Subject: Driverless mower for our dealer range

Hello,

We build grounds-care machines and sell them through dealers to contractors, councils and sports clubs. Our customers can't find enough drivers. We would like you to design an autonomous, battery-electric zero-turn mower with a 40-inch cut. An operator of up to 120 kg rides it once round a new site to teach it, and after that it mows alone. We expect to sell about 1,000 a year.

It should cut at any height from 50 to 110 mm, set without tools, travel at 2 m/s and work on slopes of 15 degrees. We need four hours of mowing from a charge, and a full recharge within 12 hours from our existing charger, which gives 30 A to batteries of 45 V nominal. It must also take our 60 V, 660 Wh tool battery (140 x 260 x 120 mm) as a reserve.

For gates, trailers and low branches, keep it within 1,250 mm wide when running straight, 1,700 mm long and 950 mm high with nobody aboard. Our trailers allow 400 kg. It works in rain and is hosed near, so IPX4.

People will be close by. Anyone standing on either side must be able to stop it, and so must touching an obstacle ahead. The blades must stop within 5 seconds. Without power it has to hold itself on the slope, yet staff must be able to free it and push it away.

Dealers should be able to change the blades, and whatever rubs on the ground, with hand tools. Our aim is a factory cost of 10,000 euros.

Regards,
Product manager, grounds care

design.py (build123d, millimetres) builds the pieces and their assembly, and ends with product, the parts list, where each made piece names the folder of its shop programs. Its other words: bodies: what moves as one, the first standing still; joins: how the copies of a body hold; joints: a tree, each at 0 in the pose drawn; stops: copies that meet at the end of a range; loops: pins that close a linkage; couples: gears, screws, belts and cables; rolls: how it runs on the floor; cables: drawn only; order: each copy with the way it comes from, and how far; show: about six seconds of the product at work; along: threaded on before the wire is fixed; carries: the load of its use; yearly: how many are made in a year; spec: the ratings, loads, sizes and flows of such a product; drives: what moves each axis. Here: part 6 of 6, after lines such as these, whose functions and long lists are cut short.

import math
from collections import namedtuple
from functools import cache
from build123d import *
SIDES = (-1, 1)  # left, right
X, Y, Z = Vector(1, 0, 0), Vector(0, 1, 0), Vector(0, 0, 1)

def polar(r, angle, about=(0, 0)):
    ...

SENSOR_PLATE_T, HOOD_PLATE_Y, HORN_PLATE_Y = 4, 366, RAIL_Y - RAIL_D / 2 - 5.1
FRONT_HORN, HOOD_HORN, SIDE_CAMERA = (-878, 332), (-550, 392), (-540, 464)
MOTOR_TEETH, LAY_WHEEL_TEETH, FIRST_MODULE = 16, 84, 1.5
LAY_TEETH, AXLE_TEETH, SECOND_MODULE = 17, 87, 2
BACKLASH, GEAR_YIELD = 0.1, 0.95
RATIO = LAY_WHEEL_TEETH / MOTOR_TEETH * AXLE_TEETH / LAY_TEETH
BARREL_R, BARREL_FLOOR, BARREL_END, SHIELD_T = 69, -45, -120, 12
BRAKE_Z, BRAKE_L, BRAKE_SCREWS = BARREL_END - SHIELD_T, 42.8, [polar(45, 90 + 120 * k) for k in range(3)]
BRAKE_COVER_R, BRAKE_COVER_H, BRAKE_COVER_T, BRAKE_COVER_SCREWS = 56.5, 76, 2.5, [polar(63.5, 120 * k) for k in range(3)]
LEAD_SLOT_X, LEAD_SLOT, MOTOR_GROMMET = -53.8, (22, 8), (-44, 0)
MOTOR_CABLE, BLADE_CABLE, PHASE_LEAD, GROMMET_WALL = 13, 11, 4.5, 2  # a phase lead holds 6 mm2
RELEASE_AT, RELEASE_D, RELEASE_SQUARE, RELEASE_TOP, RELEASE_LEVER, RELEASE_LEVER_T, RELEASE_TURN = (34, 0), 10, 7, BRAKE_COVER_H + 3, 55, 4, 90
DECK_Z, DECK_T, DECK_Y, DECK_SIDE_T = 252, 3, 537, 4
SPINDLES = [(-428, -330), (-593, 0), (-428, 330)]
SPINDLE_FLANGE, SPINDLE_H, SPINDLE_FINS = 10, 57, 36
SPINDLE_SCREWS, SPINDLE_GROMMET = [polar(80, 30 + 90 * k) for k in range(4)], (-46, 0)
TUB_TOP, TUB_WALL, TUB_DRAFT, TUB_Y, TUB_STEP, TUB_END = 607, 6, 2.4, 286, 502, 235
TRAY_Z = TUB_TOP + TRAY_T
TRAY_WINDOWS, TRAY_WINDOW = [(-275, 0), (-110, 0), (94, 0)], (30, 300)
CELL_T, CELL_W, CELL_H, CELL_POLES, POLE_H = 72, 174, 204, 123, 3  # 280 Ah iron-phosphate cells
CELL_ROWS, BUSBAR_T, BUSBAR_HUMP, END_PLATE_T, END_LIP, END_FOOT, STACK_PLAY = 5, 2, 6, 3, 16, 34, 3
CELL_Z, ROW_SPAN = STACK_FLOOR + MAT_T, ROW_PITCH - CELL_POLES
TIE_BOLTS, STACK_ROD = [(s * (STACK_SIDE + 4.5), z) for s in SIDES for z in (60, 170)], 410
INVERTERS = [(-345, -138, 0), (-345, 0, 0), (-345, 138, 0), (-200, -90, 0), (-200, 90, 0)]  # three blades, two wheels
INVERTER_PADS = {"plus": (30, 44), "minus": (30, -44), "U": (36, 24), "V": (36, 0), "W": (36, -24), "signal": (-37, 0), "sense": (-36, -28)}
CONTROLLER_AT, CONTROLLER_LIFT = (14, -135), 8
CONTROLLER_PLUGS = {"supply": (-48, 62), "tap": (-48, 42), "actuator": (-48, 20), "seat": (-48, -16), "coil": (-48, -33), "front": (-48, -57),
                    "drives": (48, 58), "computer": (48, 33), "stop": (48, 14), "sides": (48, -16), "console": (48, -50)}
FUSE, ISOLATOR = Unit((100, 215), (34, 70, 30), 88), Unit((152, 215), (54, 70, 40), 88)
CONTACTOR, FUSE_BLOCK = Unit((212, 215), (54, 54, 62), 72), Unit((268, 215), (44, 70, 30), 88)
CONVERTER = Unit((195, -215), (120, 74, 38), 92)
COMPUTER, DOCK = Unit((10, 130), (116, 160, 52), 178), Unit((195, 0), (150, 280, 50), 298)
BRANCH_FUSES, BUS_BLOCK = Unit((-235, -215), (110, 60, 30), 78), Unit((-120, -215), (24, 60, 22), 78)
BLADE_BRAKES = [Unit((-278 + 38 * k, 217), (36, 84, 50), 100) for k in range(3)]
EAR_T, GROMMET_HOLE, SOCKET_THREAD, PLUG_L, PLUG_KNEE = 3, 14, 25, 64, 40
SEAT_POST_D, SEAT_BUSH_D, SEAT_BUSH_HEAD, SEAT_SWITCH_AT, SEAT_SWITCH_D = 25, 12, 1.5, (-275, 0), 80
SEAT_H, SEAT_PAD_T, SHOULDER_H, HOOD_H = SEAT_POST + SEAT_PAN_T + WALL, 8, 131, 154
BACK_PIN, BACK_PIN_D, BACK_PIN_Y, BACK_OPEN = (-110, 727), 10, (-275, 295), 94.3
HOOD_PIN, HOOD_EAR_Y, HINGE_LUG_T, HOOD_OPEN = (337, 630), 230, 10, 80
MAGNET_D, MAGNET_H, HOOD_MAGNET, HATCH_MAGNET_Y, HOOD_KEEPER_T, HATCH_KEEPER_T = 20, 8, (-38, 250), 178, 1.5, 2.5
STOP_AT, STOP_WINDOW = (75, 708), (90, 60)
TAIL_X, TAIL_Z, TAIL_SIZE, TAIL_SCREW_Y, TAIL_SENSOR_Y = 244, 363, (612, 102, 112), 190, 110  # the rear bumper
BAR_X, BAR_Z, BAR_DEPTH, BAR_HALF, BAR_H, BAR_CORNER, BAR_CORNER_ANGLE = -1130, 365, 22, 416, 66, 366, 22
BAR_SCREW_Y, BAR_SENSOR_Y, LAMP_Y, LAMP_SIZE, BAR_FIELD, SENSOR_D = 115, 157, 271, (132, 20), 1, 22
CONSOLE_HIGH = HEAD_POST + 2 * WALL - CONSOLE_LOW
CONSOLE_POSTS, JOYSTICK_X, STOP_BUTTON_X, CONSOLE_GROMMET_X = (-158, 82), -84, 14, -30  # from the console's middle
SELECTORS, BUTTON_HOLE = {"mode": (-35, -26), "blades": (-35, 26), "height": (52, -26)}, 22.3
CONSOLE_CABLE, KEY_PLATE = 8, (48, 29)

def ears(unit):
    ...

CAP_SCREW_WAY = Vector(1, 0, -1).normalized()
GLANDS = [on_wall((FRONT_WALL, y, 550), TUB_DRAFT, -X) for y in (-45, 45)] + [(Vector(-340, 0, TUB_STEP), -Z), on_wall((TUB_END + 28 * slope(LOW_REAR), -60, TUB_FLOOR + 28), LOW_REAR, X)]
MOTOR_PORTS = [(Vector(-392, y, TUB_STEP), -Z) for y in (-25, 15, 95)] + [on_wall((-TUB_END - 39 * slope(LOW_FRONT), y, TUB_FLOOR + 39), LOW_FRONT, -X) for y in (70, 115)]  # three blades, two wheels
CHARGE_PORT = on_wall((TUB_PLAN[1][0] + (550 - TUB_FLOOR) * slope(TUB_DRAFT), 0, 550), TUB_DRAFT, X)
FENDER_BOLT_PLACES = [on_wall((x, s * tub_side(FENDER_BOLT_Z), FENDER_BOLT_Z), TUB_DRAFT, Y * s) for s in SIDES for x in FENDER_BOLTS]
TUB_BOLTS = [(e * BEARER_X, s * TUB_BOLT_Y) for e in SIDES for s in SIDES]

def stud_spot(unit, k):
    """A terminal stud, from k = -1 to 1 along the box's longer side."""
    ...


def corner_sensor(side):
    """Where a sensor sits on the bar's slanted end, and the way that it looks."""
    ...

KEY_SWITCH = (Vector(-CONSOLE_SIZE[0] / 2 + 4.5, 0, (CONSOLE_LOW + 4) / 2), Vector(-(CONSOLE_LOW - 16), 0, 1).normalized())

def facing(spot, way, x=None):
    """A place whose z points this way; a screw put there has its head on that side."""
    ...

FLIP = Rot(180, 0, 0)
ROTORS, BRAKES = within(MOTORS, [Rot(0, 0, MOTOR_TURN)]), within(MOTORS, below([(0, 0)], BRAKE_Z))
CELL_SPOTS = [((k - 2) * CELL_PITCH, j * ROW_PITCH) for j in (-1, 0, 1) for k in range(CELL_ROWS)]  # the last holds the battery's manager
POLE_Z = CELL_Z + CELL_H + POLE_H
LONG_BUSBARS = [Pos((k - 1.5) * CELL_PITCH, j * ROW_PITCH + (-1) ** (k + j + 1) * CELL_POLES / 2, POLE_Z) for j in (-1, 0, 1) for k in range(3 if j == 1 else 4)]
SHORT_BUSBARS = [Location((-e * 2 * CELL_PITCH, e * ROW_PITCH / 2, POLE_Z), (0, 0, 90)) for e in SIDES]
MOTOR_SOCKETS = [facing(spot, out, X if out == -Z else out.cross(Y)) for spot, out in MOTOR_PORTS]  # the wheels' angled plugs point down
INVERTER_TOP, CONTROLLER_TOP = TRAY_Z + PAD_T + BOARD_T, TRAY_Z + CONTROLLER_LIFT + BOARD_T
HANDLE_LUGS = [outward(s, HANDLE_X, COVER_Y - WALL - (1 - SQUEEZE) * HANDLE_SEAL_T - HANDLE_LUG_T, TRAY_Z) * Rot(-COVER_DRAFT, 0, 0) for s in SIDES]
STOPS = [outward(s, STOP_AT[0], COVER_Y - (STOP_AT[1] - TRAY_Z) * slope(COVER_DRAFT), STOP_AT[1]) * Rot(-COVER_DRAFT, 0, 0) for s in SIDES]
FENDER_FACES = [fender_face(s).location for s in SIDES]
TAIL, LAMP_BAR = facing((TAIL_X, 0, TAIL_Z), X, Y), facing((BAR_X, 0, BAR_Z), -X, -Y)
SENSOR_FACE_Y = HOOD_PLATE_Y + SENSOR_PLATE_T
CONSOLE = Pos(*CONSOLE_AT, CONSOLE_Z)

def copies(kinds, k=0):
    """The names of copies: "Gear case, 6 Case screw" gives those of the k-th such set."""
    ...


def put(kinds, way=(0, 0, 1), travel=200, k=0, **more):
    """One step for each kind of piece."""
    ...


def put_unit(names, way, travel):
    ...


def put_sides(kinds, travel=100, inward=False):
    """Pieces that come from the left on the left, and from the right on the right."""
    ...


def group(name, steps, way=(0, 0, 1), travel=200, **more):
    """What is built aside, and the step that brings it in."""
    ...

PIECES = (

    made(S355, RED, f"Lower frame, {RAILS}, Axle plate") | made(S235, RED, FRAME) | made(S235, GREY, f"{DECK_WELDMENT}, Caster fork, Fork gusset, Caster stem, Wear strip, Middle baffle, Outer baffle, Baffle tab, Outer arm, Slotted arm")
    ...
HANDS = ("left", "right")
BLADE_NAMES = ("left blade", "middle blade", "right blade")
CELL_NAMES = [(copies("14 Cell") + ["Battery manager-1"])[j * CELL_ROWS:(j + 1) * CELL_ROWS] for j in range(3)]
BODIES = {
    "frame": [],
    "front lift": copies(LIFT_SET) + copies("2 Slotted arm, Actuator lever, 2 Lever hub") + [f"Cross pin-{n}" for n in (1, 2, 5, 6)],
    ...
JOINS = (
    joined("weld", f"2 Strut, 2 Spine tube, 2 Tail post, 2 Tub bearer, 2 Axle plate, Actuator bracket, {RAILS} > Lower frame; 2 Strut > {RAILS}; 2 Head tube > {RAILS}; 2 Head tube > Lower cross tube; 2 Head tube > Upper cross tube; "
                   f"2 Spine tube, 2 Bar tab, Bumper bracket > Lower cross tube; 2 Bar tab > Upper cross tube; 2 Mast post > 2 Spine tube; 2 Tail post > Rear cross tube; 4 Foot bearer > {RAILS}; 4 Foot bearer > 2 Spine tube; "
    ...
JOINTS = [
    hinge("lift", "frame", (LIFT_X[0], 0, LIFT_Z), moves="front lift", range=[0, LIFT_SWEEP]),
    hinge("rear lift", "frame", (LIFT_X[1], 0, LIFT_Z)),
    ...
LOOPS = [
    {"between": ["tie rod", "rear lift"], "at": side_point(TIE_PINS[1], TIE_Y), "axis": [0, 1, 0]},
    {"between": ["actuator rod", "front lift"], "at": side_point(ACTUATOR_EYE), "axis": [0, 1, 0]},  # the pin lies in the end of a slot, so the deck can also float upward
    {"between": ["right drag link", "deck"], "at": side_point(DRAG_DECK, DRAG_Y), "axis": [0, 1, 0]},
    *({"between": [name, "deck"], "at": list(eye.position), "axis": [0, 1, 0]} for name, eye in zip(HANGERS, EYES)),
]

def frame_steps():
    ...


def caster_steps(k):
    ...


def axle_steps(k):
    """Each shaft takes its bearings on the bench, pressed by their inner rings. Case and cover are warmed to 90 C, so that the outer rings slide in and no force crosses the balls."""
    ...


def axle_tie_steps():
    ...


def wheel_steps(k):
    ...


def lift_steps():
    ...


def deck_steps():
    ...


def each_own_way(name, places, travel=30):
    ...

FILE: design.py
def tub_steps():
    end = lambda k: put("End plate", k=k) + put("End rib", X * SIDES[k], 30, k) + put("End liner, Lip pad", -X * SIDES[k], 30, k)
    pads = lambda k: put_unit([f"Cell pad-{j * (CELL_ROWS + 1) + k + 1}" for j in range(3)], X, 100)
    stack = (end(0) + [step for k in range(CELL_ROWS) for step in pads(k) + put_unit([row[k] for row in CELL_NAMES], X, 100)] + pads(CELL_ROWS) + put("4 Row liner", X, 400) + group("rear end plate", end(1), X, 100)
             + put("4 Stack rod", -X, STACK_ROD + 10) + put("4 Stack nut", -X, 30) + put("4 Stack nut", X, 30, 1) + put("11 Long busbar, 2 Short busbar, 26 Pole screw", Z, 20))
    tub = (put("Tub") + each_own_way("Gland", [facing(*place) for place in GLANDS]) + put("Charge socket", CHARGE_PORT[1], 40) + put("3 Blade socket", -Z, 30) + each_own_way("Drive socket", MOTOR_SOCKETS[3:]) + put_sides("Fender bracket")
           + each_own_way("Bracket bolt", [facing(*place) for place in FENDER_BOLT_PLACES]) + put("Floor mat", Z, 300) + group("cell stack", stack, Z, 300) + put("4 Tub screw", Z, 300))
    tray = (put("Tray, 2 Handle lug, 2 Hinge lug, 3 Window trim, Front kerb, Rear kerb", Z, 100) + each_own_way("Handle seal", HANDLE_LUGS) + each_own_way("Grab handle", HANDLE_LUGS)
            + [step for k, lug in enumerate(HANDLE_LUGS) for step in put("2 Handle bolt", -lug.z_axis.direction, 25, k)]
            + put("5 Thermal pad, 5 Inverter board, 20 Inverter screw, 6 Board post, Controller board, 6 Controller screw, Computer, Branch fuse box, Bus block, 3 Blade brake unit, Pack dock, "
                  "Main fuse, Isolator, Contactor, Fuse block, Converter, 24 Unit screw, 2 Hood magnet, 4 Seat post", Z, 100) + put("4 Post bolt", -Z, 30))
    nuts = [{"put": copies("Tub nut", k), "path": [[0, 0, -12], [math.copysign(53, x), 0, 0], [0, -y, 0], [0, 0, -350]]} for k, (x, y) in enumerate(TUB_BOLTS)]
    plugs = [{"put": copies("3 Blade plug"), "path": [[0, 0, -14], [-75, 0, 0], [0, 0, 300]]},
             {"put": copies("2 Drive plug"), "path": [list(MOTOR_PORTS[-1][1] * 14), [0, 0, -80], [60, 0, 0], [0, 0, -350]]}]
    return group("tub", tub, Z, 400) + nuts + plugs + group("tray", tray) + put("4 Tray screw, Tool pack")

def cover_steps():
    hood = (put("Rear hood") + [step for k, s in enumerate(SIDES) for step in put_unit(copies("Stop switch, Stop paddle", k), STOPS[k].z_axis.direction, 40)]
            + put("2 Hood keeper", X, 20) + put("2 Hatch magnet", Z, 20) + put("2 Magnet nut", -Z, 20))
    seat = put("Seat base, Seat switch, Seat pad, 4 Seat bush, Seat back, 2 Seat washer") + put("2 Seat collar", -Z) + put("Seat pin", Y, 600) + put("2 Collar screw", -Z)
    seat_screws = put("4 Seat screw", Z, 60, aside={"Seat back-1": [0, 0, 200]})  # the seat back is swung up for them
    steps = (put("Seat pan") + group("seat", seat) + seat_screws + group("hood", hood) + put_sides("Hood pivot", 25) + group("hatch", put("Hatch, Hatch grip") + put("Hatch keeper, 2 Grip screw", -Z, 50)))
    for k, (hand, face) in enumerate(zip(("Left", "Right"), FENDER_FACES)):
        fender = put(f"{hand} fender") + put("Fender pocket", face.z_axis.direction, 30, k) + put("Fender sensor", -face.z_axis.direction, 50, k)
        steps += group(f"{hand.lower()} fender", fender, path=[[0, 0, 0.01], list(Y * SIDES[k] * 250)]) + put("2 Fender screw", Z, 20, k)
    bar = put("Lamp bar") + put("2 Lamp", X, 30) + put("2 Front sensor", -X, 30) + each_own_way("Corner sensor", [LAMP_BAR * facing(*corner_sensor(-s)) for s in SIDES])
    return (steps + group("rear bumper", put("Rear bumper, 2 Tail sensor, Rear camera", X, 40), X) + put("2 Tail screw", X, 60) + group("lamp bar", bar, -X) + put("2 Bar screw", -X, 40)
            + put("4 Cap spacer", -CAP_SCREW_WAY, 20) + put("2 Bar cap", Z, 60) + put("4 Bar cap screw", -CAP_SCREW_WAY, 50) + group("bumper", put("Bumper carrier, Safety edge", -X, 50), -X) + put("6 Bumper screw", -X, 20) + put("6 Bumper nut", X, 12))


def head_steps():
    plate_steps = put("Camera plate, Stereo camera, Antenna, 4 Camera screw", Z, 60)
    top = put("Console top, Joystick, Stop button, Mode switch, Blade switch, Height switch, Wrist neck, 2 Wrist screw, Wrist pad", Z, 60) + put("2 Wrist nut", -Z, 50)
    return (put("2 Footrest, 8 Footrest screw, 2 Tunnel rivet nut, 4 Head post", Z, 60) + put("Cowl", Z, 250) + put("Lidar", -X) + put("2 Lidar screw", -Z, 20) + put_sides("Cowl screw", 20) + put("Tunnel cover, 2 Tunnel screw")
            + group("camera plate", plate_steps) + put("4 Head screw") + group("head cap", put("Head cap") + put("2 Cap post", -Z, 30)) + put("2 Head cap screw", -Z, 20) + put("Guard rail") + put_sides("2 Guard spacer, 2 Guard screw", 40)
            + group("console pan", put("Console pan") + put("Key switch", (CONSOLE * FLIP * facing(*KEY_SWITCH)).z_axis.direction, 40), Z, 100) + put("2 Console post, Console grommet", Z, 30)
            + group("console top", top) + put("2 Console screw", Z, 20))


SENSOR_STEPS = [step for n in range(4) for step in put("Horn sensor, 2 Horn screw", Y * SIDES[n % 2], 120, n)] + put_sides("Side camera, 2 Side camera screw", 120)

# Supply rails
#   45 V, 200 A: 14 cells, battery manager, main fuse, isolator, contactor, branch fuses (40 A for each blade, 60 A for each wheel), five inverter boards, bus block.
#   45 V, between isolator and contactor: the fuse block, with 5 A for the RUN lines and the key, 15 A for the converter, 30 A for the pack dock and 40 A for the charge socket. Each returns to the battery manager.
#   24 V, 16 A: the converter, which runs only while the key feeds its remote-on input; it supplies the controller board, and through that the computer, lamps and sensors.
#   12 V, 5 V and 3.3 V, 0.5 A: made on the boards, for their gates and chips, the encoders and the joystick.
# Stop loop, 24 V
#   Key, stop button, mode switch, seat switch, both stop paddles and safety edge lie in series. In "ride" the seat must be taken, in "auto" it must be empty.
#   The loop feeds the coils of the contactor, of the wheels' RUN relay, of the actuator's three relays and, through the blade switch, of the blades' RUN relay.
#   The RUN lines alone supply the inverters' gates and processors, the wheel brakes' coils and the blade brake units' coils. When the loop opens, the gates go dead, the wheel brakes' springs apply,
#   and each blade motor is shorted through its resistors, which stop it in about 3 s.
#   Held at "back off", the key bridges the safety edge for the wheels alone. Without power, a lever on each brake frees its wheel.
# Drivers and inputs
#   Blade motors and their thermistors: inverter boards 1 to 3 (27 A, 80 A peak), phases of 6 mm2, a plug and a cable of 11 each, with slack for the deck's travel.
#   Drive motors, their thermistors, encoders and brakes: inverter boards 4 and 5 (45 A, 110 A peak), phases of 6 mm2, a plug and a hybrid cable of 13 each. The brake output chops RUN down to the coil's 24 V.
#   Actuator and its potentiometer: the controller's stop relay and two reversing relays (10 A), a cable of 5. Inverters: the controller's first CAN bus.
#   Battery manager: the far end of that bus, a cable of 3. It reports charge, current limits and a plugged-in charger, for which the controller holds the RUN relays off.
#   Key, joystick and the three selectors: controller, console cable. Front and side ultrasonic sensors and lamps: controller, second CAN bus in three lines. Lidar, cameras, antenna and rear sensors: computer.
# No lead crosses the seam between seat base and hood: they pass under the tray, from window to window.
# A cable that ends on a plug holds all of that plug's cores. Their lugs, and the ties that hold them to the frame and behind each grommet, are left off


def cable(d, *way, finish="black rubber"):
    """A cable through points on the frame; a name among them says which body the next ones lie on."""
    body, points = "frame", []
    for item in way:
        if isinstance(item, str):
            body = item
        else:
            points.append((body, Vector(item)))
    unit = lambda a, b: (points[min(b, len(points) - 1)][1] - points[max(a, 0)][1]).normalized() / (points[min(b, len(points) - 1)][1] - points[max(a, 0)][1]).length
    runs = [unit(k, k + 1) if k == 0 else unit(k - 1, k) if k == len(points) - 1 else unit(k - 1, k) + unit(k, k + 1) for k in range(len(points))]
    return {"d": d, "finish": finish, "through": [[body, [round(v, 1) for v in spot], [round(v, 3) for v in run.normalized()]] for (body, spot), run in zip(points, runs)]}


def run(a, b):
    """A straight run between two bends."""
    lead = (Vector(b) - Vector(a)).normalized() * min(20, math.dist(a, b) / 3)
    return [Vector(a), Vector(a) + lead, Vector(b) - lead, Vector(b)]


def gland(n):
    """Through the n-th gland, from inside."""
    spot, out = GLANDS[n]
    return [spot + out * far for far in (-20, -8, 20, 28)]


def harness(n, *leads):
    """Leads (d, their way inside, their way outside) that share one sheath through the n-th gland."""
    way = gland(n)
    return [cable(12, *way)] + [part for d, inside, outside in leads for part in (cable(d, *inside, way[0]), cable(d, way[-1], *outside))]


def window(n, y, slant=0):
    """Down through one of the tray's windows; a stiff cable crosses it at a slant."""
    return [(TRAY_WINDOWS[n][0], y - slant, TRAY_Z + 10), (TRAY_WINDOWS[n][0], y + slant, TUB_TOP - 4)]


def forward(y, to, x=-200):
    """Down through the rear window, and forward between cells and tray."""
    slant = math.copysign(8, to - y)
    return [*window(2, y, slant), *run((TRAY_WINDOWS[2][0] - 26, y + 3 * slant, UNDER_TRAY), (x, to, UNDER_TRAY))]


def pad(n, name):
    """A terminal of the n-th inverter, and a point above it."""
    x, y = (a + b for a, b in zip(INVERTERS[n], INVERTER_PADS[name]))
    return [(x, y, INVERTER_TOP), (x, y, INVERTER_TOP + 16)]


def plug(name):
    x, y = (a + b for a, b in zip(CONTROLLER_AT, CONTROLLER_PLUGS[name]))
    return [(x, y, CONTROLLER_TOP), (x, y, CONTROLLER_TOP + 22)]


def from_plug(name, y, to, x=-200):
    """From one of the controller's plugs over the board, and on under the tray."""
    (x0, y0, _), x1 = plug(name)[0], TRAY_WINDOWS[2][0]
    return [*plug(name), *run((x0 + 18, (3 * y0 + y) / 4, 662), (x1 - 16, y - 14, 660))[:1 if x0 > 0 else 4], *forward(y, to, x)]


def stud(unit, k):
    x, y = stud_spot(unit, k)
    return (unit.at[0] + x, unit.at[1] + y, TRAY_Z + unit.size[2] + 12)


def port(y, to, x=-200):
    """From a socket in the computer's back, and on under the tray."""
    back = COMPUTER.at[0] + COMPUTER.size[0] / 2
    return [(back, y + 12, TRAY_Z + 36), (back + 12, y + 12, TRAY_Z + 34), *forward(y, to, x)]


def mirror_y(side, *points):
    return [(x, side * y, z) for x, y, z in points]


def on(place, x, y, z):
    return tuple((place * Pos(x, y, z)).position)


def motor_leads(n):
    """Three phases and the sense lead, from the n-th inverter through the front window to the back of its socket."""
    leads, x = [], TRAY_WINDOWS[0][0]
    for k, (name, d) in enumerate((("W", PHASE_LEAD), ("V", PHASE_LEAD), ("U", PHASE_LEAD), ("sense", 3))):
        (x0, y0, _), y, pin = pad(n, name)[0], INVERTERS[n][1] * (0.85 if n < 3 else 0.7) + 6 * k - 9, polar(6, 90 * k)
        back, behind = (on(MOTOR_SOCKETS[n], *pin, z) for z in (-14, -22))
        over = [((x0 + x) / 2, (y0 + y) / 2, 646)] if abs(x0 - x) < 40 else run((x0 + math.copysign(16, x - x0), y0, 648), (x - math.copysign(16, x - x0), y, 646))
        down = [(-300, (3 * y + back[1]) / 4, 570), (-375, back[1], 550)] if n < 3 else [(-265, (3 * y + back[1]) / 4, 555), (-246, (y + back[1]) / 2, 500), (-210, back[1], 455), (-203, back[1], back[2] + 20)]
        leads.append(cable(d, *pad(n, name), *over, *window(0, y), *down, behind, back))
    return leads


def blade_cable(n, *way):
    """It hangs free from its plug in an S, which straightens as the deck goes down."""
    x, y = SPINDLES[n][0] + SPINDLE_GROMMET[0], SPINDLES[n][1]
    return cable(BLADE_CABLE, on(MOTOR_SOCKETS[n], 0, 0, PLUG_L), on(MOTOR_SOCKETS[n], 0, 0, PLUG_L + 12), *way, "deck", (x, y, DECK_Z + SPINDLE_H + 22), (x, y, DECK_Z + 48), (x - 3, y, DECK_Z + 38))


def motor_cables(k, *way):
    """The hybrid cable parts in the brake cover, for stator, thermistor, brake and encoder."""
    at = lambda x, y, z: on(BRAKES[k], x, y, z)
    fork, x = at(*MOTOR_GROMMET, BRAKE_COVER_H - 10), LEAD_SLOT_X - 0.3
    to_stator = lambda d, y: cable(d, fork, at(-50, y / 2, 56), *run(at(x, y, BRAKE_L + 1), at(x, y, -SHIELD_T - 4)), at(x + 1, y, -SHIELD_T - 8))
    return [cable(MOTOR_CABLE, on(MOTOR_SOCKETS[3 + k], PLUG_L - PLUG_KNEE / 2, 0, PLUG_KNEE), *way, at(*MOTOR_GROMMET, BRAKE_COVER_H + 18), at(*MOTOR_GROMMET, BRAKE_COVER_H), fork),
            *(to_stator(PHASE_LEAD, PHASE_LEAD * n - 1.25) for n in (-1, 0, 1)), to_stator(2.5, 7),
            cable(3, fork, at(-40, -10, 55), at(-38, -18, BRAKE_L)), cable(3, fork, at(-33, 0, 56), at(-18, 0, BRAKE_L + 9))]


def in_console(x, y, z):
    return on(CONSOLE, x, y, z)


RED_WIRE, POLE_Y, UNDER_TRAY = "red rubber", CELL_POLES / 2, TUB_TOP - 11
MANAGER_TOP = (*CELL_SPOTS[-1], CELL_Z + CELL_H + 10)
CHARGE_PINS = [CHARGE_PORT[0] - CHARGE_PORT[1] * 24 + Y * 5 * s for s in SIDES]
DOCK_END, CONVERTER_ENDS = DOCK.size[1] / 2, [CONVERTER.at[0] + e * CONVERTER.size[0] / 2 for e in SIDES]
BUS_FORK, CONSOLE_FORK = (-128, 10, 655), in_console(CONSOLE_GROMMET_X, 0, -26)
CABLES = [
    cable(11, (CELL_SPOTS[13][0], CELL_SPOTS[13][1] - POLE_Y, POLE_Z), (88, 124, 592), *window(2, 134, -3)[::-1], (98, 162, 660), stud(FUSE, -1), finish=RED_WIRE),
    cable(11, stud(FUSE, 1), (124, 238, 674), stud(ISOLATOR, 1), finish=RED_WIRE),
    cable(11, stud(ISOLATOR, -1), (178, 190, 694), stud(CONTACTOR, -1), finish=RED_WIRE),
    cable(11, stud(CONTACTOR, 1), (190, 248, 708), (140, 250, 712), (96, 215, 712), (88, 120, 695), (94, 60, 655), *window(2, 5, -18), *run((62, -45, UNDER_TRAY), (-225, -60, UNDER_TRAY)), (-262, -72, UNDER_TRAY),
          *window(0, -116, 18)[::-1], (-277, -172, 658), stud(BRANCH_FUSES, -1), finish=RED_WIRE),
    cable(11, (CELL_SPOTS[0][0], CELL_SPOTS[0][1] - POLE_Y, POLE_Z), *run((-120, -215, 594), (100, 60, UNDER_TRAY)), (132, 140, UNDER_TRAY), MANAGER_TOP),
    cable(11, MANAGER_TOP, *run((112, 165, UNDER_TRAY), (-90, -55, UNDER_TRAY)), *window(1, -112, 18)[::-1], (-114, -165, 650), stud(BUS_BLOCK, 1)),
    *(cable(6, start, *run((start[0], -192, 672), (*pad(n, name)[1][:2], 662)), *pad(n, name)[::-1], finish=finish)
      for n in range(5) for start, name, finish in ((stud(BRANCH_FUSES, 0.4 * n - 0.6), "plus", RED_WIRE), (stud(BUS_BLOCK, 0), "minus", "black rubber"))),
    *(cable(2, bar.position + Z * (BUSBAR_T + BUSBAR_HUMP), *run(bar.position + Z * 14, Vector(MANAGER_TOP) + Z * 7), MANAGER_TOP) for bar in LONG_BUSBARS + SHORT_BUSBARS),  # the cells' sense leads
    cable(8, stud(ISOLATOR, -1), (175, 172, 690), (235, 175, 700), (262, 215, 690), stud(FUSE_BLOCK, 1), finish=RED_WIRE),
    cable(6, stud(FUSE_BLOCK, 0), (255, 185, 680), *run((225, 158, 680), (118, 152, 680)), (98, 120, 665), *window(2, 70, -10), *run((118, 45, UNDER_TRAY), (270, 14, 588)), CHARGE_PINS[1], finish=RED_WIRE),
    cable(6, CHARGE_PINS[0], (275, -6, 562), (222, 90, 590), (185, 145, 594), MANAGER_TOP),
    cable(5, stud(FUSE_BLOCK, -0.5), (258, 180, 672), (250, DOCK_END + 14, 648), (250, DOCK_END, 645), finish=RED_WIRE),
    cable(5, (DOCK.at[0] - DOCK.size[0] / 2, 30, 645), (102, 30, 642), *window(2, 38, 5), (105, 70, UNDER_TRAY), (135, 150, UNDER_TRAY), MANAGER_TOP),
    cable(4, stud(FUSE_BLOCK, -1), (282, 170, 668), *run((286, 140, 650), (286, -160, 650)), (272, -205, 636), (CONVERTER_ENDS[1], -210, 634), finish=RED_WIRE),
    cable(4, (CONVERTER_ENDS[0], -200, 634), (108, -180, 640), (98, -155, 640), *window(2, -132, 6), *run((104, -100, UNDER_TRAY), (138, 150, UNDER_TRAY)), MANAGER_TOP),
    cable(6, (CONVERTER_ENDS[0], -225, 634), (95, -215, 655), (20, -130, 672), (-22, -84, 664), *plug("supply")[::-1]),
    cable(3, stud(FUSE_BLOCK, 0.5), (286, 205, 672), *run((292, 150, 660), (292, -135, 660)), *run((272, -158, 664), (60, -150, 676)), (-20, -102, 662), *plug("tap")[::-1], finish=RED_WIRE),
    cable(3, *plug("coil"), (-15, -140, 668), *run((78, 20, 684), (100, 135, 684)), (130, 165, 672), (195, 168, 660), (CONTACTOR.at[0], CONTACTOR.at[1] - CONTACTOR.size[1] / 2, 655)),
    cable(6, *from_plug("drives", -50, -30, -85), *window(1, -6, -6)[::-1], BUS_FORK),
    *(cable(3, BUS_FORK, *run((-145, 12, 666), (*pad(n, "signal")[1][:2], 664)), *pad(n, "signal")[::-1]) for n in range(5)),
    cable(3, BUS_FORK, *window(1, 60, 6), *run((-85, 85, UNDER_TRAY + 4), (120, 185, UNDER_TRAY + 4)), MANAGER_TOP),
    *(cable(3, BUS_FORK, *run((-145, 30, 668), (unit.at[0], 155, 660)), (unit.at[0], unit.at[1] - unit.size[1] / 2, 650)) for unit in BLADE_BRAKES),
    *(cable(3.5, *pad(n, name), *run((*pad(n, name)[1][:2], 672), (unit.at[0] - 8, 172, 681)), Vector(stud(unit, k)) + (-4, -8, 5), stud(unit, k)) for n, unit in enumerate(BLADE_BRAKES) for k, name in zip((-1, 0, 1), "WVU")),
    cable(3, *from_plug("seat", -120, 10, -250), *window(0, 24, -4)[::-1], (SEAT_SWITCH_AT[0], 10, 660), (*SEAT_SWITCH_AT, TRAY_Z + SEAT_H - 12)),
    cable(5, *plug("computer"), (58, -80, 664), (42, 10, 650), (40, COMPUTER.at[1] - COMPUTER.size[1] / 2, TRAY_Z + 30)),
    *(cable(3, *plug("stop"), (80, -150, 662), *run((120, -166, 655), (275, -166, 655)), (298, -150, 640), *run((302, -130, 640), (302, 10 + s * 110, 640)), "hood", (302, s * 150, 690), (250, s * 200, 735), (130, s * 255, 730), (STOP_AT[0], s * 270, STOP_AT[1]))
      for s in SIDES),  # they cross to the hood at its pivots
    cable(2, (*ears(CONVERTER)[0], TRAY_Z + 7), (225, -266, 640), (215, -266, 703), *run((150, -262, 665), (20, -255, 650)), "hood", (-30, -250, 640), (HOOD_MAGNET[0] - 14, -HOOD_MAGNET[1], TRAY_Z + MAGNET_H),
          finish="stainless steel"),  # the hood's check cord

    *(lead for n in range(5) for lead in motor_leads(n)),
    blade_cable(0, (-400, -30, 382), (-435, -65, 338), (-478, -118, 340), (-502, -175, 376), (-502, -235, 407), (-487, -295, 406), (-476, -325, 368)),
    blade_cable(1, (-397, 23, 392), (-423, 54, 354), (-470, 85, 347), (-520, 96, 365), (-570, 80, 385), (-612, 40, 384), (-634, 9, 356)),
    blade_cable(2, (-404, 99, 390), (-446, 120, 358), (-492, 156, 362), (-518, 202, 388), (-516, 256, 409), (-495, 308, 400), (-479, 327, 364)),
    *motor_cables(0, (-277, 70, 335), (-245, 85, 255), (-170, 85, 205), (-122, 45, 197)),
    *motor_cables(1, (-277, 115, 335), (-235, 105, 290), (-100, 60, 290), (0, -20, 285), (80, -70, 245), (114, -48, 203)),

    *harness(0,
             (5, [*port(85, 20), (-370, -42, 556)], [(-560, -45, 545), (-720, -40, 540), (-820, -10, 580), (-835, 0, 620), (-850, 0, 645), (-876, 0, 650)]),
             (4, [*port(95, 30), (-370, -42, 556)], [(-560, -40, 545), (-720, -36, 540), (-820, -5, 580), (-835, 4, 620), (-838, 3, 700), (-850, 30, 742), (-940, 25, 742), (-963, 20, 718)]),
             (3, [*port(103, 40), (-370, -42, 556)], [(-560, -42, 550), (-720, -38, 546), (-820, -8, 585), (-835, -4, 620), (-836, -3, 700), (-842, -3, 716)]),
             (5, [*from_plug("actuator", -70, -40), (-370, -42, 556)], [(-490, -42, 535), "actuator", (-540, -30, 520), (-545, -22, 505)])),
    *harness(1,
             (CONSOLE_CABLE, [*from_plug("console", -110, 0), (-370, 42, 556)],
              [(-475, 70, 515), (-490, 110, 462), (-465, 135, 455), (-440, 170, 482), (-480, 300, 502), (-590, 360, 560), in_console(CONSOLE_GROMMET_X, 0, -70), in_console(CONSOLE_GROMMET_X, 0, -42), CONSOLE_FORK]),
             (4, [*from_plug("front", -130, -10), (-370, 42, 556)], [(-560, 48, 540), (-720, 60, 520), (-860, 92, 425), (-1060, 95, 360), (-1110, 140, 358), (-1133, BAR_SENSOR_Y, BAR_Z)])),
    *harness(2,
             *((3, [*from_plug("sides", -90, -20), (-320, 0, 560)],
                mirror_y(s, (-335, 50, 455), (-400, 250, 440), (-500, 335, 400), (HOOD_HORN[0], 352, HOOD_HORN[1]), (HOOD_HORN[0], SENSOR_FACE_Y, HOOD_HORN[1]))) for s in SIDES),
             *((3, [*port(110, 50), (-320, 0, 560)],
                mirror_y(s, (-345, 60, 464), (-360, 140, 455), (-440, 240, 436), (-520, 285, 425), (SIDE_CAMERA[0], 314, 452), (SIDE_CAMERA[0], 330, 466), (SIDE_CAMERA[0], 350, 473), (SIDE_CAMERA[0], SENSOR_FACE_Y, 473))) for s in SIDES)),
    *(cable(3, CONSOLE_FORK, in_console((x + CONSOLE_GROMMET_X) / 2, y / 2, -20), in_console(x, y, CONSOLE_HIGH - deep))
      for (x, y), deep in [((JOYSTICK_X, 0), 40), ((STOP_BUTTON_X, 0), 45), *((spot, 40) for spot in SELECTORS.values())]),
    cable(4, CONSOLE_FORK, in_console(-80, 14, -22), in_console(-143, 16, -20), in_console(-174, 6, -24)),
    cable(3, (-1133, BAR_SENSOR_Y, BAR_Z), (-1118, 120, 356), (-1118, -120, 356), (-1133, -BAR_SENSOR_Y, BAR_Z)),
    *(cable(3, *mirror_y(s, *way)) for s in SIDES for way in (
        [(-1133, BAR_SENSOR_Y, BAR_Z), (-1124, 190, BAR_Z), (-1136, LAMP_Y - 40, BAR_Z)], [(-1136, LAMP_Y + 40, BAR_Z), (-1120, 355, BAR_Z), (-1127, 385, BAR_Z)],
        [(-1127, 385, BAR_Z), (-1105, 410, 352), (-1100, 445, 342), (-1108, 453, 331)],
        [(HOOD_HORN[0], SENSOR_FACE_Y, HOOD_HORN[1]), (HOOD_HORN[0], 350, HOOD_HORN[1]), (-570, 342, 368), (-650, 312, 350), (-790, 295, 345), (FRONT_HORN[0], 300, FRONT_HORN[1]), (FRONT_HORN[0], HORN_PLATE_Y, FRONT_HORN[1])],
        [(HOOD_HORN[0], SENSOR_FACE_Y, HOOD_HORN[1]), (HOOD_HORN[0], 350, HOOD_HORN[1]), (-420, 312, 364), (-300, 325, 350), (-215, 335, 348), (-175, 370, 405), (-146, 405, 441)])),
    cable(6, *port(55, -40, 0)[:4], *run((116, 10, UNDER_TRAY), (200, -36, 594)), (238, -46, 568), (248, -52, 515), (222, -57, 480), (200, -60, 445), (200, -60, 412), *gland(3), (290, -50, 345), (328, 0, 355)),
    *(cable(3, (328, 0, 355), (322, s * 50, 345), (338, s * TAIL_SENSOR_Y, 355)) for s in SIDES),
]

product = {
    "name": "Autonomous zero-turn mower",
    "yearly": 1000,
    "pieces": PIECES,
    "bodies": BODIES,
    "joins": JOINS,
    "joints": JOINTS,
    "loops": LOOPS,
    "stops": [{"joint": "seat back", "at": 0, "between": ["Seat back-1", "Seat pad-1"]}, {"joint": "seat back", "at": BACK_OPEN, "between": ["Seat back-1", "Seat base-1"]},
              {"joint": "hood", "at": 0, "between": ["Rear hood-1", "Tray-1"]}, {"joint": "hood", "at": HOOD_OPEN, "between": ["Rear hood-1", "Tray-1"]},
              *({"joint": f"{hand} brake release", "at": at, "between": copies("Brake release, Brake body", k)} for k, hand in enumerate(HANDS) for at in (0, RELEASE_TURN))],
    "couples": [couple for k, hand in enumerate(HANDS) for couple in (
        {"follows": f"{hand} layshaft", "drive": f"{hand} wheel", "ratio": -AXLE_TEETH / LAY_TEETH, "between": copies("Layshaft, Axle gear", k)},
        {"follows": f"{hand} rotor", "drive": f"{hand} layshaft", "ratio": -LAY_WHEEL_TEETH / MOTOR_TEETH, "between": copies("Motor shaft, Lay gear", k)})],
    "drives": [
        *({"joint": f"{hand} wheel", "by": copies("Drive stator, Drive rotor", k), "rated": round(6.5 * RATIO * GEAR_YIELD), "peak": round(16 * RATIO * GEAR_YIELD), "speed": 676, "brake": True} for k, hand in enumerate(HANDS)),
        *({"joint": name, "by": copies("Blade stator, Blade rotor", k), "rated": 2.6, "peak": 7.5, "speed": 27600} for k, name in enumerate(BLADE_NAMES)),
        {"joint": "actuator", "by": copies("Actuator housing, Actuator rod"), "rated": 2000, "peak": 2200, "speed": 12, "brake": True}],
    "rolls": {"along": [-1, 0, 0], "wheels": [[f"{hand} {wheel}", f"{tyre}-{k + 1}"] for wheel, tyre in (("wheel", "Drive tyre"), ("caster wheel", "Caster tyre")) for k, hand in enumerate(HANDS)]},
    "cables": CABLES,
    "order": (frame_steps() + lift_steps() + axle_steps(0) + axle_steps(1) + axle_tie_steps() + deck_steps() + caster_steps(0) + caster_steps(1) + wheel_steps(0) + wheel_steps(1)
              + put_sides("Splash plate, 2 Splash screw", 40) + SENSOR_STEPS + tub_steps() + head_steps() + cover_steps()),
    "show": [{"move": {"actuator": -60}, "seconds": 1.2}, {"light": True, "seconds": 0.2},
             {"move": {"roll": 900, **{name: -3600 for name in BLADE_NAMES}}, "seconds": 2.5, "steady": True},
             {"move": {"left wheel": -180, "right wheel": 180, "left caster": 66, "right caster": 114, **{name: -5400 for name in BLADE_NAMES}}, "seconds": 1.3},
             {"move": {"actuator": 0, "seat back": BACK_OPEN}, "seconds": 1.2}],
    "carries": [{"on": ["Seat pad-1"], "newtons": 1200}],
    "spec": {"size": [1544, 1105, 835], "grams": 340000, "volts": 45, "ip": 4},
}
